**Radio-controlled tracked slope mower, petrol-electric**

**Who needs it, and why**
- Contractors who keep road banks, dykes and solar farms. People on foot or on ride-on mowers get hurt there.
- We build 250 a year. Dealers service them.

**Slopes and travel**
- Mows across slopes of 55° and climbs 30°.
- Goes down 40° and can stand there with the power off.
- At least 6 km/h on the level.

**Cutting**
- At least 1.0 m in one pass, with no uncut strip, driving either way.
- Cutting height set from the remote control, from 60 mm or lower to 150 mm or higher.
- Long grass, hidden stones and stumps are normal.

**Power**
- 48 V system with 16 kW of installed motor power for cutting and travel together.
- At least 3 hours at full engine power on one fill.

**Size and transport**
- No more than 1.8 m long, 1.7 m wide and 1.0 m high.
- No more than 800 kg dry.
- Can be lifted by crane and lashed to a trailer.

**Safety**
- Loss of the radio signal, or a stop button on the machine, stops all movement. The machine then holds itself on the slope.
- Cutters at rest within 5 seconds of a stop.

**Environment and service**
- Outdoors in rain, dust, wet clippings and summer heat.
- Blades, tracks and other parts that wear can be changed with hand tools.

**Open**
- Layout, materials, processes and suppliers are the designer's choice.

## Design

## What the bank asks of the machine

The rated dry mass is 677 kg. My count of the pieces comes to an estimated 729 kg, still to be weighed, so I use the heavier figure with 18 kg of fuel: 747 kg, or 7.33 kN.

- Climbing 30°: 7.33 × sin 30° = 3.67 kN, plus a tenth of the load on the ground for rolling, 0.63 kN. Together 4.3 kN.
- Standing on 40°: 7.33 × sin 40° = 4.7 kN.
- Across 55°: 7.33 × sin 55° = 6.0 kN sideways, with nearly all the weight on the lower track.
- Lifting: 7.33 / 2 = 3.7 kN on each of two eyes.

Below, x runs rearward from the middle, y to the right and z up from the ground.

## Where the big things go

| Choice | Taken | Weighed against it | Why that loses |
|---|---|---|---|
| Track drive | Sprocket raised to z 463, motor pointing forward | Drive at the rear idler, z 247 | The gear motor is 419 mm long from its output. Pointing forward it lies where the deck rises. Pointing rearward it reaches 1,072 mm from the middle, and the limit is 900 |
| Cutters | Two rotors, staggered | Two rotors side by side | Circles that may not touch leave a strip uncut |
| Deck lift | Four linked cranks, one actuator | An actuator at each end | If one lags, the deck tilts |
| Bodywork | Laser-cut and folded | Deep-drawn | Press tools for 250 sets a year |

The engine, generator, tank and batteries stand on a floor above the deck. A fixed bridge across the middle carries the lifting eyes and both hoods' hinges.

## Holding and climbing

The sprocket has 14 teeth at 67.6 mm pitch, so its working radius is 14 × 67.6 / 2π = 151 mm. Each side has a 3 kW motor and a 33:1 gearbox. At 30:1 the climb would take all of the 324 N m that the drive can keep up.

| Case, per side | Needed | Available |
|---|---|---|
| Climb 30° | 4.3 kN / 2 × 0.1506 = 324 N m | 11.5 × 33 × 0.94 = 357 N m continuous, 528 peak |
| Stand on 40° | 4.7 kN / 2 × 0.151 = 355 N m | Brake: 20 × 33 = 660 N m |

The sprocket turns at 673° a second, which gives 6.4 km/h.

The gearbox is located by a round dowel and a diamond pin. Two round dowels would fight the tolerance between the holes in a bought foot.

## Tracks that give way to a stone

The front idler's fork slides in the beam. A bought category 1 turnbuckle moves it 5 mm a turn, 20 mm forward to tension and 30 mm back to change a track.

Behind the turnbuckle sits a stack of disc springs set to 5.6 kN. In reverse, rated torque loads the idler with at most 2 × 357 / 0.151 = 4.7 kN, so the stack stays seated. The 528 N m peak can load it with 7.0 kN, which draws the idler back a few millimetres. A stone can push it back by up to 10 mm.

The rollers are acetal. Their bearings sit in steel cups and stand 0.2 mm clear of the cup floors, so growth of the plastic with heat doesn't drive the floors against them. The pressed-in outer rings still move with the cups, and the load this puts on the bearings has to be worked out.

## Two rotors, no uncut strip

- Each rotor reaches 300 mm. The spindles are 550 mm apart across the machine, so the cut is 1,150 mm wide with 50 mm of overlap.
- They are also 290 mm apart along it, which makes 622 mm between centres and leaves 22 mm between the tips.
- The blades swing on hardened bushes and fold back from a stump. The bush heads end 6.5 mm above the cut.
- Slit rubber curtains hang at both ends, because the mower works both ways.
- One 10 kW motor drives both spindles 1:1 by a B-section belt. A sprung jockey presses on the belt's back.
- A 20 N m brake stops the rotors: 0.3 kg m² × 293 rad/s / 20 N m = 4.4 s.

## Raising the deck level

The lower crank arms are 195 mm long. Cutting from 50 to 180 mm turns them 42.5° and takes 159 mm of the actuator's 160 mm stroke.

A deck of about 145 kg needs at most 1.42 kN × 0.195 m = 277 N m. With a lever of 196 mm at the top, that is 1.4 kN from a 6 kN actuator. Its screw locks itself. A socket on the lever takes a bar for raising the deck by hand. A pawl must catch the deck if the bar slips. Its teeth, its place and its release are still to be worked out.

## A frame stiff at its corners

The track rails are 15 mm plate. A 60 × 30 × 4 tube boxes each one behind the beam, and a 50 × 30 × 5 upright joins it to the frame. All are S355, because the cross slope loads these corners hardest.

The bridge is 4 mm plate, too thin to lift by alone, so a 6 mm rib closes each edge.

## Power, fuel and cables

The 17.2 kW engine turns a 13 kW generator. Four 12 V, 35 Ah batteries store 1.68 kWh and cover the missing 3 kW for about a quarter of an hour. A brake chopper takes the energy of a descent when they are full, up to 57² / 0.7 = 4.6 kW and 140 kJ. Down 40° at full speed the tracks give back (4.7 − 0.56) × 1.77 = 7.3 kW before losses, so the control must limit the speed and length of such a descent.

At 0.3 kg/kWh the engine burns 17.2 × 0.3 / 0.75 = 6.9 litres an hour. The tank holds 24.6 litres, and a weighted pick-up follows the petrol on a slope.

Generator and deck have 50 mm² supply cables, the track drives 16 mm². The deck motor's cables hang in a loop that follows the lift. The fuel hose runs from the top of the tank to the engine.

## Pieces, materials and processes

At 250 machines a year I buy the drives and, but for the tank's mould, choose processes without large tools.

| Pieces | Material | Process | What it asks of the shape |
|---|---|---|---|
| Rails, cross members, bridge | S355 | Laser, brake, weld | Flat blanks, few bends |
| Floor, deck shell | S235 | Laser, brake, weld | Open sections |
| Beams, sliders, uprights | S355 tube | Saw, drill | Stock sections |
| Hoods, belt cover | DC01, 2 mm | Laser, fold | Reliefs where bends meet |
| Sprockets | C45, 15 mm | Laser, drill | Flat wheel on a separate hub |
| Spindles, axles, lift shaft | C45 | Turn or saw, mill | Bar sizes |
| Pulleys, idler hubs, housings | S235 | Turn | Round |
| Blades | 450 HB wear steel | Laser, brake, grind | Wide bend radii |
| Pivot and shaft bushes | Phosphor bronze | Turn | Flanged |
| Rollers | Acetal | Turn | Steel bearing cups |
| Tank | HDPE | Rotomould | Drafted, even wall |
| Curtains | Natural rubber | Cut from sheet | Flat |
| Electrics shelf | Aluminium 5052 | Laser, brake | Passes heat to the coolers |

Engine, generator, motors, gearboxes, tracks, actuator, bearings, batteries and inverters are bought.

## Order of assembly, and service

1. Weld and coat the frame. Fit the lift, then the track drives and the built-up undercarriages.
2. Lower in the power unit, then the batteries and the electrics shelf.
3. Build the deck on a bench and pin it under the frame.
4. Fit the bridge, tracks, tank, guards and hoods.

A blade comes off with one screw and nut. For the belt, the covers come off, the jockey is pinned back and one loose spacer under the motor is drawn out. The motor stays in place. A whole spindle lifts out of the lowered deck once its cutter, belt and pulley are off.

## Check against the brief

| Target | Verdict |
|---|---|
| 55° across | Missed unaided: it takes a grip of tan 55° = 1.43, and rubber lugs on grass give less. A winch line from above must hold it, on an eye rated for the 6.0 kN, and the winch must lock on a stop. The bridge stands on 8 mm plates, which are weak sideways, so the eye's place and the way of its pull into the frame are still to be worked out. With the centre of gravity at an estimated 400 mm it tips over the lower track's outer edge at about 62°. Grip and engine lubrication at that angle are open |
| Climb 30° | To be tested. 324 of 357 N m leaves a continuous margin of a tenth at the estimated mass |
| Stand on 40° | Met by the brakes, 355 of 660 N m. Grip, and going down at limited speed with full batteries, to be tested |
| 6 km/h | Met, 6.4 |
| 1.0 m cut, both ways | Met on a straight pass, 1,150 mm. If the mower drifts more than about 12° to one side, the stagger opens a strip. That and the finish are to be tested |
| Height 60 to 150 mm | Met, 50 to 180 |
| Long grass, stones, stumps | Blades and front idlers give way. Cutting power, blade pivots and thrown stones are to be tested |
| 48 V, 16 kW installed | Met, 10 + 2 × 3 kW. Only 13 kW is continuous |
| 3 hours | 3.6 by calculation. To be tested |
| Size | Met, 1,600 × 1,500 × 892 mm over the lifting eyes, and 1,620 long with the tracks fully taken up |
| 800 kg | Not shown until weighed: 677 rated, but 729 estimated leaves 71 kg, and the pieces that the model lacks come on top |
| Lift and lash | Two M16 lifting eyes take 6.9 kN each upright, for 3.7. The bridge's strength and how level it hangs are to be tested. Lashing isn't shown: braking at 0.8 g pulls with 5.9 kN, and each of the four M12 eyes, which also hold the bridge, takes 2.4 at 45°. The straps' loads must be worked out |
| Stop on signal loss or button | Both open one loop that cuts the power and sets the brakes. To be tested |
| Cutters stop in 5 s | 4.4 by calculation with the belt whole. To be tested. Missed if the belt snaps, until each spindle has its own brake |
| Weather | To be tested |
| Hand tools | Met. The wheel and spindle bearings need a press, so spare rollers, idlers and spindles come with theirs fitted. A spindle's flange is 74 mm across and passes the deck's 75.4 mm hole, which one of 80 mm would not |

Weak spots I accept, but for the first and last:
- The welds at the frame's front corners last an estimated 2,500 hours on an assumed load spectrum. A break can send the machine down the bank, so they must be reinforced to outlast it. Measured loads must set by how much.
- The deck has only 8 mm a side to the tracks.
- The deck must be lowered to reach the nuts of the beam bolts.
- The actuator has 1 mm of stroke to spare.
- One belt carries the full 10 kW, which needs an endurance test. Handbooks give a plain B belt about 5 kW on these pulleys, so the maker must rate the aramid one for 10, or the drive needs a stronger belt. If it snaps, the motor's brake can't stop the rotors, so half its 20 N m must act on each spindle. Only 11.5 mm is free above the pulleys, and 3.5 mm above their washers, so the place for these brakes is still to be worked out.

The model below lacks the pawl, the winch line's rated eye, the reinforced corners and the spindle brakes. Next:

1. Measure grip and track loads on a bank, for the line and the corners.
2. Work out the eye, the corners, the pawl, the spindle brakes, the lashing and the load that heat puts on the rollers' bearings.
3. Test the spindle brakes, the winch's lock and the pawl.

All three hold up release, and so do the tests still open above.

design.py (build123d, millimetres) builds the pieces and their assembly, and ends with product, the parts list, where each made piece names the folder of its shop programs. Its other words: bodies: what moves as one, the first standing still; joins: how the copies of a body hold; joints: a tree, each at 0 in the pose drawn; stops: copies that meet at the end of a range; loops: pins that close a linkage; couples: gears, screws, belts and cables; rolls: how it runs on the floor; springs: their two ends; cables: drawn only; order: each copy with the way it comes from, and how far; show: about six seconds of the product at work; along: threaded on before the wire is fixed; yearly: how many are made in a year; spec: the ratings, loads, sizes and flows of such a product; drives: what moves each axis; tolerances: datums, sizes and fits that matter, by piece. Part 1 of 6:

FILE: design.py
"""Radio-controlled tracked slope mower with a petrol-electric drive. x runs rearward, y to the machine's right."""
import math
from collections import defaultdict
from itertools import combinations

from build123d import *


SIDES = (-1, 1)  # left, right
CLEAR = {3: 3.4, 4: 4.5, 5: 5.5, 6: 6.6, 8: 9, 10: 11, 12: 13.5, 16: 17.5}  # clearance holes
PITCH = {3: 0.5, 4: 0.7, 5: 0.8, 6: 1, 8: 1.25, 10: 1.5, 12: 1.75, 16: 2, 64: 4}
HEXAGON = {5: (8, 3.5, 4.7), 6: (10, 4, 5.2), 8: (13, 5.3, 6.8), 10: (16, 6.4, 8.4), 12: (18, 7.5, 10.8), 16: (24, 10, 14.8)}  # across flats, head, nut

# Tracks and wheels
TRACK_Y, TRACK_W, TRACK_T, TRACK_LINKS = 675, 150, 13, 52
TREAD_H, HORN_H, HORN_Y = 15, 22, 21
CROWN_W, CROWN_T, POCKET_L, DRAIN_D = 44, 17, 48, 5  # the thicker middle, which closes the teeth's pockets
SIPES, SIPE_W, SIPE_DEPTH = (29, 39, 49, 59), 3, 1.5
ROLLER_R, ROLLER_W = 74, 112
ROLLERS = [(-410, 107), (-160, 102), (20, 102), (200, 102), (450, 107)]
IDLER_X, IDLER_R, IDLER_TEETH, IDLER_PCD = 653, 119, 11, 86
SPROCKET_X, SPROCKET_Z, SPROCKET_R, SPROCKET_TEETH, SPROCKET_PCD = 343, 463, 151, 14, 70
WHEEL_T, WHEEL_HUB_R, TOOTH_H, SPROCKET_RIM, IDLER_RIM = 15, 54, 13, 16, 12
SPOKES, SPOKE_W, SPOKE_SWEEP = 6, 12, 14
WHEEL_BEARING, SPINDLE_BEARING = (20, 47, 14), (25, 52, 15)  # 6204 and 6205
SEAT_GRIP, SEAT_PLAY, JOURNAL_GRIP, AXLE_PLAY = 0.016, 0.015, 0.01, 0.01  # N7 seats in the wheels, H7 in the spindle housings, k6 on the spindles, g6 on the fixed axles
CUP_D, CUP_L, CUP_GRIP = 55, 19, 0.04  # the knurl stands 0.2 higher
WASHER_T, WASHER_BOSS = 3, 2
ROLLER_SPAN, FORK_SPAN, AXLE_TAP = 120, 96, 23  # spans between the cheeks
HUB_L, HUB_D, HUB_FLANGE_D, HUB_FLANGE_T = 88, 62, 104, 8

# Track beams and tensioners
BEAM, BEAM_WALL, BEAM_Z, BEAM_FRONT, BEAM_REAR = 60, 4, 247, -358, 500
BEAM_BOLTS, BEAM_SPARE_HOLE, SLEEVE_D = (-63, 258, 418), 97, 30
CHANNEL_T, CHANNEL_FRONT, CHANNEL_REAR = 5, -437, 497
FORK_X, FORK_H, FORK_T, FORK_BACK_T = 500, 82, 8, 10
SLIDER, SLIDER_L, SLIDER_PLAY, GUIDE_PLAY = 50, 320, 1.2, 0.5
LINK_Z, LINK_FRONT, LINK_REAR, LINK_PIN_D, BALL_W = 318, -469, -164, 19, 44  # category 1 top link, ISO 730
LINK_THREAD, LINK_PITCH, BARREL_L, SHANK_L = 22, 2.5, 147, 124
LUG_T, LUG_GAP, LUG_W, LUG_H = 8, 34, 56, 46
CLEVIS_T, GUIDE, FRONT_GUIDE, REAR_GUIDE, STACK_X = 12, 45, (-96, -51), (21, 61), -45
ROD_D, ROD_SQUARE, ROD_CORNERS, ROD_SPIGOT, GUIDE_FOOT = 25, 36, 48, 24, (40, 30)
SLACK_TRAVEL, TAKE_UP = 30, 20  # the idler goes back to change a track, and forward as it stretches

# Frame
PLATE_T, RAIL_Y, RAIL_BOTTOM, RAIL_TOP = 8, 416, 336, 412
TRACK_RAIL_T = 15  # carries the whole side load on a 55 degree cross slope
FRAME_FRONT, FRAME_REAR, MEMBER_TOP, FRONT_T, FRONT_HALF, WING_ANGLE = -520, 509, 419, 6, 335, 30
NOTCH_Z, REAR_END_X, REAR_JOGGLE, REAR_END_BOTTOM = 400, 470, (468, 533), 308
CABLE_WAY, CABLE_WAY_D = (100, 420), 60
CABLE_POSTS, TRUNK = (-305, -10), (-82, 640)  # x of the posts, y and z of the cables that they carry
FLOOR_Z, FLOOR_T, FLOOR_REAR = 378, 6, 395
CROSS_W, CROSS_H, CROSS_X = 60, 40, (-325, 365)
OUTRIGGER_Y = TRACK_Y - BEAM / 2 - TRACK_RAIL_T  # inner face of the track rails
UPRIGHT_X, UPRIGHT_W, UPRIGHT_Z, UPRIGHT_CAP_T, GUSSET_END = (-356, -306), 30, (BEAM_Z - BEAM / 2, 422), 3, -150
UPRIGHT_WALL, UPRIGHT_R = 5, 8  # hot-finished section, EN 10210
UPRIGHT_FOOT_WALL, UPRIGHT_FOOT_END, NUT_WAY_D = 4, 220, 42
UPRIGHT_Y = OUTRIGGER_Y - UPRIGHT_W  # and of their uprights
POST_Y, POST_W, POST_D, POST_BOTTOM, POST_L = 124, 50, 40, 310, 143
POST_GAP = 1  # round each front post in the floor's notch, for the tube's tolerance
BUMPER_D, BUMPER_L, BUMPER_Z, BUMPER_OUT, TRAY_T = 30, 1110, 382, 124, 5
TRAY_Z, TRAY_HALF, GUSSET_TOP = 373, (305, 395), (413, 403)  # pairs: at the frame and at the tube
DRIVE_Y, DRIVE_TILT, DRIVE_FOOT, FOOT_T, PEDESTAL_T = 585, 12, 108, 15, 10
FOOT_BOLTS, FOOT_DOWELS, DOWEL_D = [(u, w) for u in (-79, 27) for w in (-32, 32)], [(-52, 44), (0, -44)], 8  # a round dowel, then a diamond pin
DIAMOND_HEAD, DIAMOND_TIP, DIAMOND_LAND, DIAMOND_SHANK_D, DIAMOND_SHANK_L = 10, 6, 1.6, 6, 9  # DIN 6321 form C, 8 x 10
DIAMOND_GRIP, DIAMOND_SEAT = 0.012, 5.98  # its n6 shank is pressed into a 6 P7 seat, so that it can't turn
PEDESTAL_X, PEDESTAL_HALF, PEDESTAL_SIDE_TOP = 236, 60, 348
BOX_TOP, BOX_T, BOX_BEND = 410, 6, 10
BOX_BOLTS, BOX_SIDE_BOLT = [(y, z) for y in (557, 598) for z in (327, 390)], (430, 328)
MOTOR_FACE, MOTOR_PCD, OUTPUT_D, GEAR_RATIO = -208, 116, 35, 33

# Deck lift: a parallelogram of four bell cranks
PIVOT_X, PIVOT_Z = (-70, 434), 394
UPPER_ARM, LOWER_ARM = (-43, 132), (-186, -59)
CRANK_T, BUSH_FLANGE, BUSH_D, LIFT_SHAFT_D, SHAFT_SEAT, SHAFT_SQUARE = 10, 5, 20, 40, 44, 30
CRANK_Y = RAIL_Y + PLATE_T / 2 + BUSH_FLANGE + CRANK_T / 2
LINK_Y = CRANK_Y + CRANK_T + BUSH_FLANGE
ACTUATOR_X, ACTUATOR_Y, PIN_WAY_D = 15, -382, 26
LEVER_PIN, LEVER_BACK_T, LEVER_BACK_L, LEVER_FLANGE = (-46, 216), 3, 156, 28
SOCKET_TOP, SOCKET_LEAN, SOCKET_D, SOCKET_WALL = (-18, 238), 15, 22, 2  # the tube on the lever takes a bar, to raise the deck by hand with the actuator unpinned
LEVER_HUB, CROSS_BOLT = 55, 16.1
CUT_HEIGHT, CUT_RANGE, CURTAIN_Z = 128, (50, 180), 120  # the curtains hang 8 below the blades

# Deck
DECK_FRONT, DECK_REAR, DECK_HALF, DECK_TOP, DECK_T, SKIRT_Z = -541, 571, 586, 246, 4, 100
STRIP_HALF, STRIP_TOP, STRIP_W, STRIP_PITCH = 591, 272, 26, 131
STRIP_BOLTS = [(k * STRIP_PITCH, STRIP_TOP - STRIP_W / 2) for k in range(-4, 5)] + [(s * (STRIP_HALF - 19), 197) for s in SIDES]
SCUFF_BOLTS, SCUFF_Z, SKIRT_FLAT, SKIRT_RAMP, SKIRT_END_Z = (-315, -105, 105, 315), 115, 360, 110, 195
SCUFF_T, LINER_X, LINER_BOLTS = 6, (DECK_FRONT + 40, DECK_REAR - 40), [(k + 0.5) * STRIP_PITCH for k in range(-4, 4)]
DOUBLER_T = 6
DOUBLER_TOP = DECK_TOP + DOUBLER_T
LUG_PAD, LUG_PAD_Y = (160, 190), 480
SPINDLES, SPINDLE_PCD = [(160, -275), (-130, 275)], 108
HOUSING_L, HOUSING_FLANGE_T, CARRIER_T, CARRIER_PCD = 85, 8, 12, 54
LABYRINTH, END_PLAY, PULLEY_BORE = 6, 0.2, 24
BLADE_PIVOT_R, BLADE_L, BLADE_W, BLADE_T, BLADE_DROP, BLADE_PLAY = 180, 120, 50, 5, 14.5, 0.5
BLADE_JOURNAL, BLADE_SPIGOT, BLADE_HEAD = 24, 20, 8
DECK_MOTOR, MOTOR_POSTS, MOTOR_POST_L, MOTOR_SPACER_L, POST_ROUND = (-160, -230), 190, 20, 21, 20
PULLEY_R, RIM_W, PULLEY_WASHER_T, BELT_Z, BELT_W, BELT_T, GROOVE_ANGLE = 83.5, 23, 8, 280, 17, 11, 34  # B section on a 160 datum diameter
JOCKEY, JOCKEY_R, JOCKEY_PIVOT, ARM_W, ARM_SWING = (0, -275), 50, (150, -172), 40, 10
SPRING_HOOK, SPRING_ANCHOR, SPRING_Z, SPRING_PIN_D = (20, -172), (-68, 127), 283.5, 14
SPRING_WIRE, SPRING_D = 4.5, 28
ARM_SQUARE, ARM_PIN, ARM_REST = (-45, 0), (-100, 0), -75  # along the arm: seat for a breaker bar, hold-open hole and where the stops meet it
COVER_PLAN = [(-272, -375), (262, -375), (262, -240), (-62, 375), (-272, 375)]
COVER_TOP, COVER_T, MOTOR_ROOM = 305, 2, 220

# Bridge, hoods and guards
BRIDGE_X, BRIDGE_L, BRIDGE_T, RIB_T, EYE_BLOCK_T = 168, 150, 4, 6, 25
BRIDGE = [(464, 633), (464, 752), (345, 830)]  # outer face, from the foot up
LASH_X, LASH_Z, BLOCK, EYE_X, EYE_Y = (118, 218), 653, 40, 120, 300
SPARE_EYE_X = 2 * BRIDGE_X - EYE_X
BEACON_Y, STOP_Y, BUZZER_Y, GPS_Y, ANTENNA_Y = 118, 5, -93, -166, -434
RECEIVER_SCREWS, RECEIVER_Z = (BRIDGE_X - 15, BRIDGE_X + 15), 730
HOOD_T, HOOD_TOP, HOOD_EDGE, HOOD_SIDE, HOOD_SHOULDER, HOOD_SKIRT = 2, 817, 333, 446, 753, 658
HINGE_Y, HINGE_Z, KNUCKLE_L, HINGE_OUT = 290, 824, 25, 8
HINGE_X = (BRIDGE_X - BRIDGE_L / 2 - HINGE_OUT, BRIDGE_X + BRIDGE_L / 2 + HINGE_OUT)
HOOD_DROOP = 1.6  # the front hood falls toward its nose
HOOD_BROW, HOOD_BAR, HOOD_BAR_L = (-440, 562), 20, 578
STAY_Y, STAY_FOOT, STAY_HEAD, STAY_L = -8, (230, 398), (150, 789), 600  # pins: out from the hinge, and z; length when open
STAY_EYE_T, STAY_LUG_T = 20, 5
NOSE_X, NOSE_BOTTOM, TAIL_X, TAIL_BOTTOM, RETURN_W = -601, 601, 630, 725, 30
FRONT_VENTS, REAR_VENTS = (-345, -255, -165, -75, 15), (312, 402, 492)
VENT_W, VENT_H, VENT_LEAN, MESH_T = 36, 70, 33, 1
FRONT_LATCH, REAR_LATCH, LATCH_L = (186, 630), (281, 757), 88  # y and z of the pins
GUARD_T, GUARD_FOOT, GUARD_BOLT_Y, GUARD_BOLT_Z = 3, (157, 228), 192, 408
GUARD_SIDES, SIDE_BOLTS, SIDE_TAB_W = (451, 438), ([(-371, 396)], [(485, 396), (485, 358)]), 28  # front and rear
FRONT_GUARD = [(-596, 574), (-575, 427)]  # top and bottom edge of the middle panel
REAR_GUARD = [(622, 717), (586, 427)]
LAMP_Y, LAMP_Z, LAMP, BUFFER_Y, BUFFER_H = 277, 500, 96, 100, 8

# Power unit, tank and electrics
ENGINE_X, ENGINE_Y, CRANK_Z, MOUNT_H = -105, 300, 508, 25  # y: the power take-off face
BEARER_X, BEARER_W, BEARER_T, FEET_Y, MOUNT_Y = (-130, 130), 40, 10, (-150, -30), (-205, 45)  # from the take-off; the mounts stand well to both sides of the weight
ENGINE_FEET = [(x, y) for x in BEARER_X for y in FEET_Y]
GENERATOR_PCD, ENGINE_FOOT_T = 165, 22
PORT, PORT_SCREWS, BRACKET_SCREWS = (145, -1, 175), 54, 44  # the exhaust flanges and the muffler's bracket lie at one height
OIL_FILTER_AT, OIL_FILTER = (-187, -40, -35), (76, 58)
MUFFLER_Y, MUFFLER_Z, MUFFLER_D, MUFFLER_ENDS, SHIELD_SCREWS = 430, 746, 138, (-313, 70), (-205, -20)
MESH_Y, MESH_SCREWS = 402, (-219, 25)
TANK_Z, TANK_WALL, TANK_PARTING, FILLER, STRAP_X = 553, 4, 650, (-230, -230), -155
TANK_ROWS = [(TANK_Z, -364, 60, -408, -135), (TANK_PARTING, -384, 72, -428, -128), (735, -368, 69, -416, -132), (765, -356, 66, -392, -136)]  # height, front, rear, outer, inner
TANK_BOSS, TANK_BOSS_D = (-35, -262), 48  # locates the tank in its tray
OUTLET, OUTLET_D, NECK_THREAD = (-300, -180), 16, 12
TANK_FEET = [(-288, -375), (-288, -150), (25, -330), (25, -150)]
BATTERY, BATTERY_X, BATTERY_PITCH, TIE_Y = (130, 195, 155), -405, 195.4, 402
BAR_X, BAR, PAD_T = -395, (40, 20, 2.5), 4  # the hold-down lies behind the poles
BATTERY_TRAY_T, FOAM_T, FOAM_GAP = 2, 4.5, 3
STARTER_BATTERY, STARTER_X, STARTER_Y, STRAP_Y = (98, 151, 95), -390, 314, 335
SHELF_X, SHELF_L, SHELF_LEFT, SHELF_RIGHT, SHELF_Z, SHELF_T = 265, 260, -349, 366, 600, 4
SHELF_FEET = [(SHELF_X + x, y + 24) for x in (-100, 55) for y in (SHELF_LEFT - 2, SHELF_RIGHT)]
COWL_X, COWL_Z, COWL_R, COWL_INNER, COWL_T, COWL_STANDOFF = (150, 440), (425, 650), 130, 165, 1.5, 40  # the perforated cover round the right cooler
COWL_SCREWS = [(165, 570), (375, 450), (375, 525)]
BIG_INVERTER, SMALL_INVERTER = (200, 150, 80), (150, 120, 60)
BIG_INVERTERS, SMALL_INVERTERS = [(255, -261), (255, 265)], [(225, -250), (225, 250)]
CONTROL_BOX, CONTROL_AT, BOARD, BOARD_HOLES, BOARD_T = (170, 130, 55), (240, 90), (130, 96), (120, 86), 1.6
CONTACTOR_AT, FUSE_AT, CONVERTER_AT, ISOLATOR_ARM = (290, -55), (288, -137), (185, -85), (372, -142)
MINUS_BAR_AT, RELAY_BOX_AT, CHOPPER_AT = (376, -260), (376, 42), (250, 80)
ISOLATOR_AT, ISOLATOR_HOLE, ISOLATOR_SCREWS = (525, 645), 59, 58


# ---------------------------------------------------------------- shared features

def polar(r, degrees):
    return r * math.cos(math.radians(degrees)), r * math.sin(math.radians(degrees))


def ring_of(pcd, count, first=0):
    return [polar(pcd / 2, first + 360 * k / count) for k in range(count)]


def turned_about(centre, point, degrees):
    return tuple(Vector(*centre) + Vector(*point).rotate(Axis.Z, degrees))[:2]


def corners_of(length, width):
    return [(a * length / 2, b * width / 2) for a in SIDES for b in SIDES]


def either_end(at, spacing):
    return [(at[0] + s * spacing / 2, at[1]) for s in SIDES]


def plan(z=0):
    return Plane.XY.offset(z)


def elevation(y=0):
    """Sketches in x and z; its normal is -y."""
    return Plane.XZ.offset(-y)


def end_view(x=0):
    """Sketches in y and z."""
    return Plane.YZ.offset(x)


def outline(points, mode=Mode.ADD):
    """A polygon through the points, whichever way round they run."""
    points = list(points)
    area = sum(a[0] * b[1] - a[1] * b[0] for a, b in zip(points, points[1:] + points[:1]))
    return Polygon(*(points if area > 0 else points[::-1]), align=None, mode=mode)


def mirrored(half):
    """The whole outline from its half on the positive side of the first coordinate."""
    return half + [(-a, b) for a, b in half[::-1]]


def round_corners(sketch, points, radius):
    fillet([sketch.vertices().sort_by_distance((*p, 0))[0] for p in points], radius)


def holes(points, d):
    with Locations(*points):
        Circle(d / 2, mode=Mode.SUBTRACT)


def hexagons(points, across, stretch=0):
    """Hexagonal vents with their points left and right."""
    r = across / math.sqrt(3)
    cell = [(x + math.copysign(stretch / 2, x), y) for x, y in ring_of(2 * r, 6)]
    return Sketch([Face(Wire.make_polygon([(u + x, v + y) for x, y in cell])) for u, v in points])


def block(x, y, z, mode=Mode.ADD):
    """A box between pairs of coordinates."""
    with Locations((sum(x) / 2, sum(y) / 2, sum(z) / 2)):
        Box(abs(x[1] - x[0]), abs(y[1] - y[0]), abs(z[1] - z[0]), mode=mode)


def rod(start, way, d, length, mode=Mode.ADD):
    """A cylinder that runs from a point along a direction."""
    with Locations(Plane(start, z_dir=way)):
        Cylinder(d / 2, length, align=(Align.CENTER, Align.CENTER, Align.MIN), mode=mode)


def tapped(start, way, d, depth):
    """A blind thread, with the tap drill's run-out and point below it."""
    core, run = (d - PITCH[d]) / 2, depth + 3 * PITCH[d]
    add(Plane(start, z_dir=way) * turned([(0, 0), (d / 2, 0), (d / 2, depth), (core, depth), (core, run), (0, run + 0.6 * core)]), mode=Mode.SUBTRACT)


def turned(profile):
    """A profile of radii and heights, revolved about z."""
    with BuildPart() as part:
        with BuildSketch(Plane.XZ):
            outline(profile)
        revolve(axis=Axis.Z)
    return part.part


def bent_section(middle, t, r):
    """The section of a sheet that is bent with inside radius r at each corner of its middle line."""
    line = [Vector(*p) for p in middle]
    ways = [(b - a).normalized() for a, b in zip(line, line[1:])]
    left = [Vector(-w.Y, w.X) for w in ways]
    mitres = [left[0], *((a + b) / (1 + a.dot(b)) for a, b in zip(left, left[1:])), left[-1]]
    faces = {s: [tuple(p + m * s * t / 2)[:2] for p, m in zip(line, mitres)] for s in SIDES}
    with BuildSketch() as section:
        outline(faces[1] + faces[-1][::-1])
        for k in range(1, len(line) - 1):
            inner = 1 if ways[k - 1].cross(ways[k]).Z > 0 else -1
            round_corners(section, [faces[inner][k]], r)
            round_corners(section, [faces[-inner][k]], r + t)
    return section.sketch


def facet(corners, inside):
    """The plane of a panel's outer face, with x level and the normal pointing away from the inside."""
    points = [Vector(c) for c in corners]
    normal = sum((a.cross(b) for a, b in zip(points, points[1:] + points[:1])), Vector()).normalized()
    normal *= math.copysign(1, normal.dot(points[0] - Vector(inside)))
    level = Vector(0, 0, 1).cross(normal) if abs(normal.Z) < 0.999 else Vector(1, 0, 0)
    return Plane(normal * normal.dot(points[0]), x_dir=level, z_dir=normal)


def flat_on(plane, points):
    return [tuple(plane.to_local_coords(Vector(p)))[:2] for p in points]


def folded(panels, bends, t, inside, cuts=None, only=None, reverse=()):
    """One sheet, folded into panels given by their outer corners. Panels that meet without a bend leave a seam; cuts are sketches on a panel's facet.
    only: the panels of this sheet, where the others belong to a second one that is welded to it corner to corner. reverse: the bends that turn outward."""
    only = only or list(panels)
    planes = {name: facet(corners, inside) for name, corners in panels.items()}
    meetings = []
    for a, b in combinations(panels, 2):
        shared = [Vector(p) for p in panels[a] if any((Vector(p) - Vector(q)).length < 0.01 for q in panels[b])]
        if len(shared) == 2:
            angle = planes[a].z_dir.get_angle(planes[b].z_dir)
            is_bend = (a, b) in bends or (b, a) in bends
            half = math.tan(math.radians(angle / 2))
            radius = is_bend * (-t if (a, b) in reverse else 2 * t)  # of the outer face
            meetings.append((a, b, shared, angle, radius, abs(radius) * half if is_bend else t * half + 0.3 * ((a in only) == (b in only))))
    ends = [p for m in meetings for p in m[2]]
    reliefs = [p for p in ends if sum((p - q).length < 0.01 for q in ends) > 1]
    blanks, knees = {}, []
    for name in only:
        plane = planes[name]
        with BuildSketch(plane) as blank:
            outline(flat_on(plane, panels[name]))
            for a, b, shared, _, _, setback in meetings:
                if name in (a, b):
                    p, q = (Vector(*v) for v in flat_on(plane, shared))
                    with Locations((p + q) / 2):
                        Rectangle((q - p).length + 4 * t, 2 * setback, rotation=math.degrees(math.atan2((q - p).Y, (q - p).X)), mode=Mode.SUBTRACT)
            if near := [p for p in panels[name] if any((Vector(p) - q).length < 0.01 for q in reliefs)]:
                holes(flat_on(plane, near), 5.5 * t)
            for cut in (cuts or {}).get(name, []):
                add(cut, mode=Mode.SUBTRACT)
        blanks[name] = blank.sketch.face()
    for a, b, (p, q), angle, radius, setback in meetings:
        if radius and a in only:
            setback = math.copysign(setback, radius)
            way, normal, spans = planes[a].z_dir.cross(planes[b].z_dir).normalized(), planes[a].z_dir, []
            for name, sign in ((a, 1), (b, -1)):
                start = p + planes[name].z_dir.cross(way) * sign * setback
                edges = [[v.center() - start for v in e.vertices()] for e in blanks[name].outer_wire().edges().filter_by(GeomType.LINE)]
                spans.append([sorted(v.dot(way) for v in e) for e in edges if all(v.cross(way).length < 1e-3 for v in e)])
            start = p + normal.cross(way) * setback
            for low, high in [(max(u[0], v[0]), min(u[1], v[1])) for u in spans[0] for v in spans[1]]:
                if high - low > t:
                    edge = Wire.make_polygon([start + way * low, start + way * high, start + way * high - normal * t, start + way * low - normal * t])
                    knees.append(Solid.revolve(Face(edge), angle, Axis(start - normal * radius, way)))
    with BuildPart() as sheet:
        add([Solid.extrude(blanks[name], planes[name].z_dir * -t) for name in only] + knees)
    return sheet.part


def loop_round(wheels, grow=0):
    """The taut loop round circles (a, b, radius) listed anticlockwise: for each wheel its centre, radius and the angles at which the loop arrives and leaves.
    A wheel with a negative radius presses on the loop's back."""
    leaves = []
    for (x, y, r), (u, v, s) in zip(wheels, wheels[1:] + wheels[:1]):
        leaves.append(math.degrees(math.atan2(v - y, u - x) - math.acos((r - s) / math.hypot(u - x, v - y))))
    return [(Vector(x, y), r + grow, leaves[k - 1], leaves[k - 1] + (leaves[k] - leaves[k - 1]) % math.copysign(360, r)) for k, (x, y, r) in enumerate(wheels)]


def loop_face(wheels, grow=0):
    arcs = loop_round(wheels, grow)
    with BuildSketch() as face:
        with BuildLine():
            for (centre, r, start, end), (after, s, _, _) in zip(arcs, arcs[1:] + arcs[:1]):
                ThreePointArc(*[centre + Vector(*polar(r, angle)) for angle in (start, (start + end) / 2, end)])
                Line(centre + Vector(*polar(r, end)), after + Vector(*polar(s, end)))
        make_face()
    return face.sketch


# ---------------------------------------------------------------- frame

DRIVE_PLANE = Pos(SPROCKET_X, 0, SPROCKET_Z) * Rot(0, -DRIVE_TILT, 0)
WING_SLOPE, WING_X = math.tan(math.radians(WING_ANGLE)), UPRIGHT_X[0] - polar(FRONT_T / 2, WING_ANGLE)[0]
WING_END = FRONT_HALF + (WING_X - FRAME_FRONT - FRONT_T / 2) / WING_SLOPE
BEAM_BOTTOM, BEAM_TOP = BEAM_Z - BEAM / 2, BEAM_Z + BEAM / 2


def behind_wing(y):
    """x of the front member's inner face."""
    return FRAME_FRONT + FRONT_T / 2 + (y - FRONT_HALF) * WING_SLOPE + FRONT_T / 2 * math.hypot(1, WING_SLOPE)


def under_pedestal(x):
    tilt = math.radians(DRIVE_TILT)
    return SPROCKET_Z + (x - SPROCKET_X) * math.tan(tilt) - (DRIVE_FOOT + PEDESTAL_T) / math.cos(tilt)


def make_main_rail():
    front, rear, under = behind_wing(RAIL_Y + PLATE_T / 2), FRAME_REAR - PLATE_T, FLOOR_Z - FLOOR_T
    horn = [(270, RAIL_TOP), (236, 480), (236, LASH_Z + 25), (100, LASH_Z + 25), (100, 600), (-28, RAIL_TOP)]
    with BuildPart() as rail:
        with BuildSketch(elevation()) as side:
            outline([(front, RAIL_BOTTOM), (rear, RAIL_BOTTOM), (rear, RAIL_TOP), *horn, (front, RAIL_TOP)])
            round_corners(side, [horn[k] for k in (0, 1, 4)], 30)
            with Locations(*[(x, PIVOT_Z) for x in PIVOT_X]):
                Circle(36)
            with Locations((CROSS_X[0], under - CROSS_H / 2)):
                Rectangle(CROSS_W + 0.4, CROSS_H, mode=Mode.SUBTRACT)
            holes([(PIVOT_X[0], PIVOT_Z)], CLEAR[10])
            holes([(PIVOT_X[1], PIVOT_Z)], SHAFT_SEAT)
            holes([CABLE_WAY], CABLE_WAY_D)  # way for the track motor's cables
            holes([(ACTUATOR_X, FLOOR_Z + LUG_H)], PIN_WAY_D)  # for the bolt of the actuator's pin
            holes(SIDE_BOLTS[1], CLEAR[10])
        extrude(amount=PLATE_T / 2, both=True)
    return rail.part


def middle_notch(x):
    """Lowers a cross member's top edge across the hitch posts."""
    with BuildSketch(end_view(x)) as notch:
        with Locations((0, MEMBER_TOP)):
            RectangleRounded(2 * POST_Y + POST_W, 2 * (MEMBER_TOP - NOTCH_Z), 4)
    extrude(notch.sketch, PLATE_T + 1, both=True, mode=Mode.SUBTRACT)


def make_front_member():
    half = [(FRAME_FRONT + FRONT_T / 2, FRONT_HALF), (WING_X, WING_END)]
    with BuildPart() as member:
        extrude(plan(RAIL_BOTTOM + 4) * bent_section([(x, -y) for x, y in half[::-1]] + half, FRONT_T, 8), MEMBER_TOP - RAIL_BOTTOM - 4, dir=(0, 0, 1))
        for s in SIDES:
            rod((FRAME_FRONT, s * GUARD_BOLT_Y, GUARD_BOLT_Z), (1, 0, 0), CLEAR[8], FRONT_T, Mode.SUBTRACT)
        middle_notch(FRAME_FRONT)
    return member.part


def make_rear_member():
    """Its ends are set forward, close the pedestals' boxes and stand on the track rails, astride the deck."""
    middle, ends, leg = FRAME_REAR - PLATE_T / 2, REAR_END_X - PLATE_T / 2, DECK_HALF + 12
    half = [(middle, REAR_JOGGLE[0]), (ends, REAR_JOGGLE[1]), (ends, OUTRIGGER_Y + TRACK_RAIL_T)]
    with BuildPart() as member:
        extrude(plan(BEAM_TOP) * bent_section([(x, -y) for x, y in half[::-1]] + half, PLATE_T, PLATE_T), MEMBER_TOP - BEAM_TOP, dir=(0, 0, 1))
        with BuildSketch(end_view(FRAME_REAR)) as arch_way:
            outline(mirrored([(leg, BEAM_TOP - 1), (leg, REAR_END_BOTTOM), (REAR_JOGGLE[0] - 16, REAR_END_BOTTOM), (RAIL_Y + 8, RAIL_BOTTOM)]))
            round_corners(arch_way, [(s * leg, REAR_END_BOTTOM) for s in SIDES], 10)
            with Locations(*[(s * GUARD_BOLT_Y, GUARD_BOLT_Z) for s in SIDES]):
                Circle(CLEAR[8] / 2)
            with Locations(*[(s * y, z) for y, z in BOX_BOLTS for s in SIDES]):
                Circle(CLEAR[12] / 2)
        extrude(amount=REAR_END_X - PLATE_T - FRAME_REAR, mode=Mode.SUBTRACT)
        middle_notch(FRAME_REAR)
    return member.part


def make_box_tube(w, h, wall, length, corner=None):
    """Hollow section along z, from 0; cold-formed, unless its corner radius is given."""
    corner = corner or 2 * wall
    with BuildPart() as tube:
        with BuildSketch():
            RectangleRounded(w, h, corner)
            RectangleRounded(w - 2 * wall, h - 2 * wall, corner - wall, mode=Mode.SUBTRACT)
        extrude(amount=length)
    return tube.part


def make_outrigger_tube():
    return make_box_tube(CROSS_W, CROSS_H, 3, 2 * UPRIGHT_Y)


def make_floor_tube():
    return make_box_tube(CROSS_W, CROSS_H, 3, 2 * RAIL_Y - PLATE_T)


def make_hitch_post():
    with BuildPart() as post:
        add(make_box_tube(POST_D, POST_W, 3, POST_L))
        for z in (14, POST_L - 20):
            rod((-POST_D, 0, z), (1, 0, 0), 14, 2 * POST_D, Mode.SUBTRACT)
    return post.part


def make_track_rail():
    """Its rear end rises as the outer wall of the pedestal's box; the pedestal lies on the sloping edge."""
    wall = REAR_END_X - PLATE_T
    brow = PEDESTAL_X + (PEDESTAL_SIDE_TOP - under_pedestal(PEDESTAL_X)) / math.tan(math.radians(DRIVE_TILT))
    with BuildPart() as rail:
        with BuildSketch(elevation()):
            outline([(BEAM_FRONT, BEAM_BOTTOM), (REAR_END_X, BEAM_BOTTOM), (REAR_END_X, BEAM_TOP), (wall, BEAM_TOP), (wall, PEDESTAL_SIDE_TOP), (brow, PEDESTAL_SIDE_TOP),
                     (PEDESTAL_X, under_pedestal(PEDESTAL_X)), (PEDESTAL_X, BEAM_TOP), (BEAM_FRONT, BEAM_TOP)])
            holes([(x, BEAM_Z) for x in BEAM_BOLTS], CLEAR[16])
            holes([BOX_SIDE_BOLT], CLEAR[12])
        extrude(amount=TRACK_RAIL_T / 2, both=True)
    return rail.part


def make_upright():
    """A hollow post that laps the track rail's inner face, which leaves the turnbuckle's handle room to go round."""
    return make_box_tube(UPRIGHT_X[1] - UPRIGHT_X[0], UPRIGHT_W, UPRIGHT_WALL, UPRIGHT_Z[1] - UPRIGHT_Z[0], UPRIGHT_R)


def make_upright_cap():
    with BuildPart() as cap:
        with BuildSketch():
            RectangleRounded(UPRIGHT_X[1] - UPRIGHT_X[0] - 2, UPRIGHT_W - 2, UPRIGHT_R - 1)
        extrude(amount=UPRIGHT_CAP_T)
    return cap.part


def make_upright_foot():
    """Boxes the track rail behind the beam, from the upright to the pedestal, and carries the gusset. A socket reaches the nut of the front beam bolt through it."""
    with BuildPart() as foot:
        add(make_box_tube(BEAM, UPRIGHT_W, UPRIGHT_FOOT_WALL, UPRIGHT_FOOT_END - UPRIGHT_X[1]))
        rod((0, -UPRIGHT_W, BEAM_BOLTS[0] - UPRIGHT_X[1]), (0, 1, 0), NUT_WAY_D, 2 * UPRIGHT_W, Mode.SUBTRACT)
    return foot.part


def make_upright_gusset():
    post, top = UPRIGHT_X[1], UPRIGHT_Z[1]
    edge = [(GUSSET_END, BEAM_TOP + 6), (-216, 318), (-266, 372), (post + 8, top)]
    with BuildPart() as gusset:
        with BuildSketch(elevation()) as side:
            outline([(post, BEAM_TOP), (GUSSET_END, BEAM_TOP), *edge, (post, top)])
            round_corners(side, edge[1:3], 80)
            outline([(post + 10, 312), (post + 34, 312), (post + 16, 332)], Mode.SUBTRACT)
        extrude(amount=PLATE_T / 2, both=True)
    return gusset.part


def make_pedestal():
    """The sloping plate under a gearbox, in the gearbox's axes."""
    tilt = math.radians(DRIVE_TILT)
    end = (REAR_END_X - PLATE_T - BOX_T - SPROCKET_X - (DRIVE_FOOT + PEDESTAL_T) * math.sin(tilt)) / math.cos(tilt)
    with BuildPart() as plate:
        with BuildSketch():
            outline([(-132, -PEDESTAL_HALF), (end, -PEDESTAL_HALF), (end, PEDESTAL_HALF), (-132, PEDESTAL_HALF)])
            holes(FOOT_BOLTS, CLEAR[10])
            holes(FOOT_DOWELS[:1], DOWEL_D)
            holes(FOOT_DOWELS[1:], DIAMOND_SEAT)  # for the shank of the DIN 6321 pin
        extrude(amount=PEDESTAL_T)
    return plate.part


def make_right_pedestal_box():
    """Folded round under the pedestal: a long inner cheek, the rear wall and a short outer cheek, which are bolted to the frame."""
    inner, outer, rear, bottom = DRIVE_Y - PEDESTAL_HALF, OUTRIGGER_Y, REAR_END_X - PLATE_T, REAR_END_BOTTOM + 2
    half, bend, front = BOX_T / 2, BOX_T + BOX_BEND, 300
    knee = rear - bend
    line = [(front, inner + half), (rear - half, inner + half), (rear - half, outer - half), (BOX_SIDE_BOLT[0] - 16, outer - half)]
    with BuildPart() as box:
        extrude(plan(bottom) * bent_section(line, BOX_T, BOX_BEND), BOX_TOP - bottom, dir=(0, 0, 1))
        with BuildSketch(elevation(inner)) as above_cheek:
            outline([(front, under_pedestal(front)), (knee, under_pedestal(knee)), (rear, under_pedestal(knee)), (rear, BOX_TOP), (front, BOX_TOP)])
        for shift in (0, outer - inner - bend - 2):
            extrude(Pos(0, shift, 0) * above_cheek.sketch, bend + 2, dir=(0, 1, 0), mode=Mode.SUBTRACT)
        for y, z in BOX_BOLTS:
            rod((rear, y, z), (-1, 0, 0), CLEAR[12], BOX_T, Mode.SUBTRACT)
        rod((BOX_SIDE_BOLT[0], outer, BOX_SIDE_BOLT[1]), (0, -1, 0), CLEAR[12], BOX_T, Mode.SUBTRACT)
    return box.part


def make_left_pedestal_box():
    with BuildPart() as box:
        add(make_right_pedestal_box())
        mirror(about=Plane.XZ, mode=Mode.REPLACE)
    return box.part


def inverter_feet(size, at):
    return [(at[0] + x, at[1] + y) for x, y in corners_of(size[0] - 20, size[1] - 20)]


MOUNTS = [(ENGINE_X + x, ENGINE_Y + y) for x in BEARER_X for y in MOUNT_Y]
MESH_FEET, CHOPPER_FEET = [(x, MESH_Y - 20) for x in MESH_SCREWS], 240


def make_floor():
    side, front = RAIL_Y - PLATE_T / 2, FRAME_FRONT + FRONT_T
    with BuildPart() as floor:
        with BuildSketch() as top:
            half = [(front, FRONT_HALF - 4), (behind_wing(FRONT_HALF + 4), FRONT_HALF + 4), (behind_wing(side), side), (FLOOR_REAR, side)]
            outline(half + [(x, -y) for x, y in half[::-1]])
            with Locations(*[(front + POST_D / 2, s * POST_Y) for s in SIDES]):
                Rectangle(POST_D + 2 * POST_GAP, POST_W + 2 * POST_GAP, mode=Mode.SUBTRACT)
            with Locations((DECK_MOTOR[0] + 12, DECK_MOTOR[1] + 45)):
                RectangleRounded(260, 300, 15, mode=Mode.SUBTRACT)
            holes(TANK_FEET + either_end(CHOPPER_AT, CHOPPER_FEET), 6)
            holes(SHELF_FEET + MESH_FEET, CLEAR[6])
            holes([(BAR_X, s * TIE_Y) for s in SIDES], CLEAR[8])
            holes([p for at in SMALL_INVERTERS for p in inverter_feet(SMALL_INVERTER, at)], 6)
        extrude(amount=-FLOOR_T)
        with Locations(*[Plane((*p, -FLOOR_T), z_dir=(0, 0, -1)) for p in MOUNTS]):
            CounterSinkHole(CLEAR[8] / 2, 8.96, counter_sink_angle=90)
    return floor.part


def make_engine_bearer():
    """Carries two of the engine's feet out to the rubber mounts; y = 0 is the take-off face."""
    with BuildPart() as bearer:
        block((-BEARER_W / 2, BEARER_W / 2), (MOUNT_Y[0] - 20, MOUNT_Y[1] + 20), (0, BEARER_T))
        with Locations(*[(0, y) for y in FEET_Y + MOUNT_Y]):
            Hole(CLEAR[8] / 2)
    return bearer.part


def make_cable_post():
    """Its eye, at the origin, takes a grommet."""
    with BuildPart() as post:
        with BuildSketch(end_view()) as face:
            Circle(CABLE_WAY_D / 2 + 10)
            Rectangle(40, TRUNK[1] - FLOOR_Z, align=(Align.CENTER, Align.MAX))
            round_corners(face, [(s * 20, -35) for s in SIDES], 20)
            holes([(0, 0)], CABLE_WAY_D)
        extrude(amount=PLATE_T / 2, both=True)
    return post.part


def make_stay_lug():
    """The pin is at the origin, the welded foot below it."""
    with BuildPart() as lug:
        with BuildSketch(elevation()):
            Circle(15)
            Rectangle(30, STAY_FOOT[1] - FLOOR_Z, align=(Align.CENTER, Align.MAX))
            holes([(0, 0)], CLEAR[8])
        extrude(amount=STAY_LUG_T / 2, both=True)
    return lug.part

def make_bumper():
    with BuildPart() as tube:
        with BuildSketch():
            Circle(BUMPER_D / 2)
            Circle(BUMPER_D / 2 - 2.5, mode=Mode.SUBTRACT)
        extrude(amount=BUMPER_L / 2, both=True)
    return tube.part


def make_bumper_tray():
    """x runs out from the frame to the bumper. Both splayed ends are folded up as gussets."""
    low, knee = TRAY_Z - TRAY_T, BUMPER_OUT - BUMPER_D / 2 - TRAY_T
    reach = BUMPER_OUT - math.sqrt((BUMPER_D / 2) ** 2 - (BUMPER_Z - TRAY_Z) ** 2)
    fold = [(0, TRAY_HALF[0], low), (knee, TRAY_HALF[1], low)]
    panels, bends = both_sides({
        "tray": across([*fold, (reach, TRAY_HALF[1] - 3 * TRAY_T, low)]),
        "right gusset": [*fold, (knee, TRAY_HALF[1], GUSSET_TOP[1]), (0, TRAY_HALF[0], GUSSET_TOP[0])],
    }, [("tray", "right gusset")])
    return folded(panels, bends, TRAY_T, (knee / 2, 0, BUMPER_Z))


def guard_boss(k):
    """Spans from a main rail to a guard's side panel."""
    return make_flat_washer((10, CLEAR[10])[k], POST_ROUND, GUARD_SIDES[k] - GUARD_T - RAIL_Y - PLATE_T / 2)


def make_front_guard_boss():
    return guard_boss(0)


def make_rear_guard_boss():
    return guard_boss(1)


def make_bridge_block():
    with BuildPart() as bar:
        Box(LASH_X[1] - LASH_X[0] + 30, BLOCK, BLOCK)
        for x in LASH_X:
            tapped((x - BRIDGE_X, BLOCK / 2, 0), (0, -1, 0), 12, 22)
    return bar.part


# ---------------------------------------------------------------- deck lift

def make_crank(rear):
    with BuildPart() as crank:
        with BuildSketch(elevation()) as side:
            add(loop_face([(0, 0, 34), (*UPPER_ARM, 23)]))
            add(loop_face([(0, 0, 34), (*LOWER_ARM, 23)]))
            fillet(side.vertices().sort_by_distance((-36, 16, 0))[0], 40)
            holes([UPPER_ARM, LOWER_ARM], 10)
            if rear:
                with BuildSketch(mode=Mode.SUBTRACT):
                    Circle(LIFT_SHAFT_D / 2 + 0.25)
                    Rectangle(SHAFT_SQUARE + 0.3, SHAFT_SQUARE + 0.3, mode=Mode.INTERSECT)
            else:
                holes([(0, 0)], BUSH_D + 0.1)
        extrude(amount=CRANK_T / 2, both=True)
    return crank.part


def make_front_crank():
    return make_crank(rear=False)


def make_rear_crank():
    return make_crank(rear=True)


def make_lift_link():
    span = PIVOT_X[1] - PIVOT_X[0]
    with BuildPart() as link:
        with BuildSketch(elevation()):
            with Locations((span / 2, -3)):
                RectangleRounded(span + 44, 46, 16)
            holes([(0, 0), (span, 0)], BUSH_D + 0.1)
            holes([(150, 0)], 8)
        extrude(amount=CRANK_T / 2, both=True)
    return link.part


def make_pivot_bush():
    top = BUSH_FLANGE + CRANK_T + 0.4
    return turned([(5.25, 0), (16, 0), (16, BUSH_FLANGE), (BUSH_D / 2, BUSH_FLANGE), (BUSH_D / 2, top - 0.5), (BUSH_D / 2 - 0.5, top), (5.25, top)])


def make_shaft_bush():
    bore, seat, flange = LIFT_SHAFT_D / 2 + 0.05, SHAFT_SEAT / 2 + 0.025, BUSH_FLANGE - 0.6
    return turned([(bore + 0.5, -flange), (28, -flange), (28, 0), (seat, 0), (seat, 12), (seat - 0.5, 12.5), (bore + 0.7, 12.5), (bore, 11.8), (bore, 0.5 - flange)])


LIFT_SHAFT_L, LEAD_IN = 2 * CRANK_Y + CRANK_T - 0.4, 1


def make_lift_shaft():
    r, half = LIFT_SHAFT_D / 2, LIFT_SHAFT_L / 2
    with BuildPart() as shaft:
        Cylinder(r, LIFT_SHAFT_L)
        chamfer(shaft.edges().filter_by(GeomType.CIRCLE), LEAD_IN)
        for s in SIDES:
            for t in SIDES:
                flat, end = (t * SHAFT_SQUARE / 2, t * (r + 1)), (s * (CRANK_Y - CRANK_T / 2), s * (half + 1))
                block((-r, r), flat, end, Mode.SUBTRACT)
                block(flat, (-r, r), end, Mode.SUBTRACT)
            tapped((0, 0, s * half), (0, 0, -s), 12, 28)
        rod((0, -r, ACTUATOR_Y), (0, 1, 0), CROSS_BOLT, 2 * r, Mode.SUBTRACT)
    return shaft.part


LEVER_BACK = Plane((SOCKET_TOP[0], 0, SOCKET_TOP[1]), x_dir=(polar(1, SOCKET_LEAN)[0], 0, polar(1, SOCKET_LEAN)[1]), z_dir=(polar(1, SOCKET_LEAN)[1], 0, -polar(1, SOCKET_LEAN)[0]))  # z runs down the tube, x rearward
LEVER_W, LEVER_WEB = LUG_GAP + 2 * LUG_T, SOCKET_D / 2 + 2


def make_lever_hub():
    with BuildPart() as hub:
        Box(LEVER_HUB, LEVER_HUB, LUG_GAP)
        Cylinder(LIFT_SHAFT_D / 2 + 0.1, LUG_GAP, mode=Mode.SUBTRACT)
        chamfer(hub.edges().filter_by(GeomType.CIRCLE), LEAD_IN)
        rod((0, -LEVER_HUB / 2, 0), (0, 1, 0), CROSS_BOLT, LEVER_HUB, Mode.SUBTRACT)
    return hub.part


def make_lever_cheek():
    """Cranked at a knee, so that its upper half leans toward the actuator."""
    on_back = lambda x, down: tuple(LEVER_BACK.from_local_coords((x, 0, down)))[::2]
    edge = LEVER_WEB - 2 * LEVER_BACK_T
    corners = [on_back(edge, 0), on_back(edge, LEVER_BACK_L), polar(33, -10), polar(33, 190), on_back(-46, 125), on_back(-55, -8), on_back(-20, -8)]
    with BuildPart() as cheek:
        with BuildSketch(elevation()) as side:
            outline(corners)
            round_corners(side, corners[4:6], 20)
            Circle(33.5)
            holes([(0, 0)], LIFT_SHAFT_D + 3)
            holes([LEVER_PIN], LINK_PIN_D + 0.3)
        extrude(amount=LUG_T / 2, both=True)
    return cheek.part


def make_lever_back():
    """A folded channel that ties both cheeks together; z runs along it."""
    x, y = LEVER_WEB - LEVER_BACK_T / 2, (LEVER_W + LEVER_BACK_T) / 2
    with BuildPart() as channel:
        extrude(bent_section([(LEVER_WEB - LEVER_FLANGE, -y), (x, -y), (x, y), (LEVER_WEB - LEVER_FLANGE, y)], LEVER_BACK_T, LEVER_BACK_T), LEVER_BACK_L, dir=(0, 0, 1))
        for down in (28, 58):  # drains
            rod((LEVER_WEB, 0, down), (-1, 0, 0), 13, LEVER_BACK_T, Mode.SUBTRACT)
    return channel.part


SOCKET_PIN_AT, SOCKET_PIN_D, SOCKET_HOLE = 110, 8, 7


def make_lever_socket():
    """The bar stands on the cross pin; the upper hole takes its clip."""
    with BuildPart() as tube:
        with BuildSketch():
            Circle(SOCKET_D / 2)
            Circle(SOCKET_D / 2 - SOCKET_WALL, mode=Mode.SUBTRACT)
        extrude(amount=LEVER_BACK_L)
        for down, d in ((10, SOCKET_HOLE), (SOCKET_PIN_AT, SOCKET_PIN_D)):
            rod((0, -SOCKET_D, down), (0, 1, 0), d, 2 * SOCKET_D, Mode.SUBTRACT)
    return tube.part


# ---------------------------------------------------------------- undercarriage

TRACK_WHEELS = [(-IDLER_X, BEAM_Z, IDLER_R), *[(*ROLLERS[k], ROLLER_R) for k in (0, 1, 3, 4)], (IDLER_X, BEAM_Z, IDLER_R), (SPROCKET_X, SPROCKET_Z, SPROCKET_R)]


def track_stations(shift=0):
    """For each link, the point on the track's inner face and the angle of its outward normal."""
    arcs, runs = loop_round(TRACK_WHEELS), []
    for (centre, r, start, end), (after, s, _, _) in zip(arcs, arcs[1:] + arcs[:1]):
        runs.append((math.radians(end - start) * r, centre, r, start, end, Vector()))
        straight = after - centre + Vector(*polar(s - r, end))
        runs.append((straight.length, centre, r, end, end, straight))
    pitch, stations = sum(run[0] for run in runs) / TRACK_LINKS, []
    for k in range(TRACK_LINKS):
        left = (k + shift + 0.2) % TRACK_LINKS * pitch
        for length, centre, r, start, end, straight in runs:
            if left < length:
                angle = start + (end - start) * left / length
                stations.append((centre + Vector(*polar(r, angle)) + straight * (left / length), angle))
                break
            left -= length
    return stations


def tooth_angle(x, z, r):
    """Where a tooth of the wheel at x, z stands in the middle window of its wrap."""
    wrap = [angle for point, angle in track_stations(0.5) if abs((point - Vector(x, z)).length - r) < 0.01]
    return wrap[len(wrap) // 2]


def make_track():
    """Rubber track with closed pockets for the teeth, each with a drain hole. Its steel inserts lie on the inner face at a pitch of 67.6, which is that of sprocket and idlers at their rims.
    The two rows of broad, ribbed lugs are staggered."""
    def on_track(stations):
        return [Plane((p.X, 0, p.Y), x_dir=(-polar(1, a)[1], 0, polar(1, a)[0]), z_dir=(polar(1, a)[0], 0, polar(1, a)[1])) for p, a in stations]

    def pair(sections, sipes=()):
        """sections: a height, and the length at each place across the track."""
        with BuildPart() as part:
            for z, *lengths in sections:
                with BuildSketch(plan(z)):
                    outline(mirrored([(length / 2, y) for y, length in lengths]))
            loft(ruled=True)
            for y in sipes:
                block((-POCKET_L, POCKET_L), (y - SIPE_W / 2, y + SIPE_W / 2), (z - SIPE_DEPTH, z), Mode.SUBTRACT)
        return [part.part, part.part.rotate(Axis.Z, 180)]

    def band(width, thickness):
        with BuildPart() as part:
            with BuildSketch(elevation(width / 2)):
                add(loop_face(TRACK_WHEELS, thickness))
                add(loop_face(TRACK_WHEELS), mode=Mode.SUBTRACT)
            extrude(amount=width)
        return part.part

    edge, pocket_w = TRACK_W / 2, WHEEL_T + 5
    treads = pair([(TRACK_T - 6, (pocket_w / 2 + 1, 50), (34, 60), (edge - 0.5, 44)), (TRACK_T + TREAD_H, (15, 24), (34, 38), (edge - 2, 16))], SIPES)
    horns = pair([(2, (HORN_Y - 8.5, 32), (HORN_Y + 8.5, 32)), (-HORN_H, (HORN_Y - 4.5, 15), (HORN_Y + 4.5, 15))])
    with BuildPart() as pockets:
        with Locations(*on_track(track_stations(0.5))):
            Box(POCKET_L, pocket_w, 3 * TRACK_T)
        extrude(elevation() * loop_face(TRACK_WHEELS, TOOTH_H + 1), pocket_w, both=True, mode=Mode.INTERSECT)
    with BuildPart() as track:
        add([band(TRACK_W, TRACK_T), band(CROWN_W, CROWN_T)])
        add(pockets.part, mode=Mode.SUBTRACT)
        with Locations(*on_track(track_stations(0.5))):
            Cylinder(DRAIN_D / 2, 3 * CROWN_T, mode=Mode.SUBTRACT)
        rows = [(0, horn) for horn in horns] + [(s / 4, tread) for s, tread in zip(SIDES, treads)]
        add([station * lump for shift, lump in rows for station in on_track(track_stations(shift))], clean=False)
    return track.part


def toothed_disc(r, teeth):
    with BuildSketch() as tooth:
        outline([(r - 8, -21), (r + TOOTH_H, -13.5), (r + TOOTH_H, 13.5), (r - 8, 21)])
        round_corners(tooth, [(r + TOOTH_H, s * 13.5) for s in SIDES], 5)
    with BuildSketch() as disc:
        Circle(r)
        with PolarLocations(0, teeth):
            add(tooth.sketch)
    return disc.sketch


def make_sprocket():
    """Its spokes flare at the rim."""
    inner, half = SPROCKET_R - SPROCKET_RIM, 180 / SPOKES
    edge = [(WHEEL_HUB_R, 0, 8.5), (0.78 * inner, 1.2, 4.2), (inner, 3, 9.5)]  # radius, lean and half a spoke's angle
    ahead, behind = ([polar(r, half + lean + s * (half - spoke)) for r, lean, spoke in edge] for s in (1, -1))
    with BuildSketch() as window:
        with BuildLine():
            Polyline(*behind)
            RadiusArc(behind[2], ahead[2], -inner)
            Polyline(*ahead[::-1], behind[0])
        make_face()
        round_corners(window, [ahead[1], behind[1]], 25)
        round_corners(window, [ahead[0], behind[0], ahead[2], behind[2]], 6)
    with BuildPart() as sprocket:
        with BuildSketch():
            add(toothed_disc(SPROCKET_R, SPROCKET_TEETH))
            with PolarLocations(0, SPOKES):
                add(window.sketch, mode=Mode.SUBTRACT)
            Circle(22.2, mode=Mode.SUBTRACT)
            holes(ring_of(SPROCKET_PCD, SPOKES), CLEAR[10])
        extrude(amount=WHEEL_T / 2, both=True)
    return sprocket.part


def make_idler():
    """Its spokes are slim and curved."""
    inner = IDLER_R - IDLER_RIM
    with BuildLine() as spoke:
        TangentArc((IDLER_PCD / 2, 0), polar(IDLER_R, SPOKE_SWEEP), tangent=(1, 0))
    with BuildSketch() as windows:
        Circle(inner)
        Circle(WHEEL_HUB_R, mode=Mode.SUBTRACT)
        with PolarLocations(0, SPOKES):
            SlotArc(spoke.edge(), SPOKE_W, mode=Mode.SUBTRACT)
        fillet(windows.vertices().group_by(lambda v: round(math.hypot(v.X, v.Y)))[-1], 10)
        fillet(windows.vertices().group_by(lambda v: round(math.hypot(v.X, v.Y)))[0], 6)
    with BuildPart() as idler:
        with BuildSketch():
            add(toothed_disc(IDLER_R, IDLER_TEETH))
            add(windows.sketch, mode=Mode.SUBTRACT)
            Circle(HUB_D / 2 + 0.2, mode=Mode.SUBTRACT)
            holes(ring_of(IDLER_PCD, SPOKES), CLEAR[8])
        extrude(amount=WHEEL_T / 2, both=True)
    return idler.part


def make_idler_hub():
    """Both bearing seats in one piece, so the plate's thickness has no say in their spacing; z = 0 is the wheel's middle.
    The upper seat is 1 deeper: its bearing is pressed in, by both rings, until it meets the axle's shoulder."""
    seat, end, r, rim = (WHEEL_BEARING[1] - SEAT_GRIP) / 2, HUB_L / 2, HUB_D / 2, HUB_FLANGE_D / 2
    floor, face, back = end - 1 - WHEEL_BEARING[2], WHEEL_T / 2, WHEEL_T / 2 + HUB_FLANGE_T
    outside = [(r - 1, -end), (r, 1 - end), (r, face), (rim, face), (rim, back - 1), (rim - 1, back), (r, back), (r, end - 1), (r - 1, end)]
    inside = [(seat + 0.5, end), (seat, end - 0.5), (seat, floor - 1), (20, floor - 1), (20, -floor), (seat, -floor), (seat, 0.5 - end), (seat + 0.5, -end)]
    with BuildPart() as hub:
        add(turned(outside + inside))
        with Locations(*ring_of(IDLER_PCD, SPOKES)):
            Hole(CLEAR[8] / 2)
    return hub.part


def make_idler_ring():
    """Clamps the wheel to its hub's flange."""
    with BuildPart() as ring:
        add(make_flat_washer(HUB_D + 0.6, HUB_FLANGE_D, HUB_FLANGE_T))
        with Locations(*ring_of(IDLER_PCD, SPOKES)):
            Hole(CLEAR[8] / 2)
    return ring.part


def make_roller():
    seat, half = (CUP_D - CUP_GRIP) / 2, ROLLER_W / 2
    floor, root = half - CUP_L, ROLLER_R - HORN_H - 3
    side = [(20, floor), (seat, floor), (seat, half - 0.5), (seat + 0.5, half), (ROLLER_R - 2, half), (ROLLER_R, half - 2), (ROLLER_R, HORN_Y + 11), (root, HORN_Y + 11), (root, HORN_Y - 11), (ROLLER_R, HORN_Y - 11)]
    return turned(side + [(r, -z) for r, z in side[::-1]])


def make_roller_cup():
    """Knurled outside, it holds a bearing in the roller's acetal; z = 0 is the roller's face.
    Its floor stands clear of the outer ring, so the acetal can grow with heat: the bearings are pressed in, by both rings, until they meet the axle's shoulders."""
    r, seat, floor = CUP_D / 2, (WHEEL_BEARING[1] - SEAT_GRIP) / 2, -1 - WHEEL_BEARING[2] - END_PLAY
    return turned([(20, -CUP_L), (r - 1, -CUP_L), (r, 1 - CUP_L), (r, 0), (seat + 0.5, 0), (seat, -0.5), (seat, floor), (20, floor)])


def make_axle(span):
    """A fixed axle: its shoulders space the inner rings, and a screw enters each end."""
    r, half = (WHEEL_BEARING[0] - AXLE_PLAY) / 2, span / 2
    shoulder = half - WASHER_T - WASHER_BOSS - WHEEL_BEARING[2]
    end = [(12.5, shoulder), (r, shoulder), (r, half - 1.2), (r - 1, half - 0.2), (0, half - 0.2)]
    with BuildPart() as axle:
        add(turned([(a, -z) for a, z in end[::-1]] + end))
        for s in SIDES:
            tapped((0, 0, s * (half - 0.2)), (0, 0, -s), 10, AXLE_TAP)
    return axle.part


def make_roller_axle():
    return make_axle(ROLLER_SPAN)


def make_idler_axle():
    return make_axle(FORK_SPAN)


def make_bearing_shield():
    """The bright disc beside each wheel bearing; its boss bears on the inner ring."""
    bore = WHEEL_BEARING[0] / 2 + 0.1
    return turned([(bore, 0), (26, 0), (26, WASHER_T), (13.5, WASHER_T), (13.5, WASHER_T + WASHER_BOSS), (bore, WASHER_T + WASHER_BOSS)])


def make_beam():
    with BuildPart() as beam:
        add(make_box_tube(BEAM, BEAM, BEAM_WALL, BEAM_REAR - BEAM_FRONT))
        for x, d in [(BEAM_SPARE_HOLE, CLEAR[16]), *[(x, SLEEVE_D) for x in BEAM_BOLTS]]:
            rod((0, -BEAM, x - BEAM_FRONT), (0, 1, 0), d, 2 * BEAM, Mode.SUBTRACT)
    return beam.part


def make_beam_sleeve():
    """Keeps a mounting bolt from crushing the beam; the welds lie in its chamfers and are dressed flush."""
    bore, r = CLEAR[16] / 2, SLEEVE_D / 2 - 0.1
    return turned([(bore, 0), (r - 2, 0), (r, 2), (r, BEAM - 2), (r - 2, BEAM), (bore, BEAM)])


def make_beam_collar():
    with BuildPart() as collar:
        with BuildSketch(end_view()):
            outline(mirrored([(35, 35), (35, 52), (54, 52), (54, -BEAM / 2)]))
            RectangleRounded(SLIDER + SLIDER_PLAY, SLIDER + SLIDER_PLAY, 7, mode=Mode.SUBTRACT)
            holes([(s * 44.5, z) for s in SIDES for z in (-18, 41)], 8)
        extrude(amount=-PLATE_T)
    return collar.part
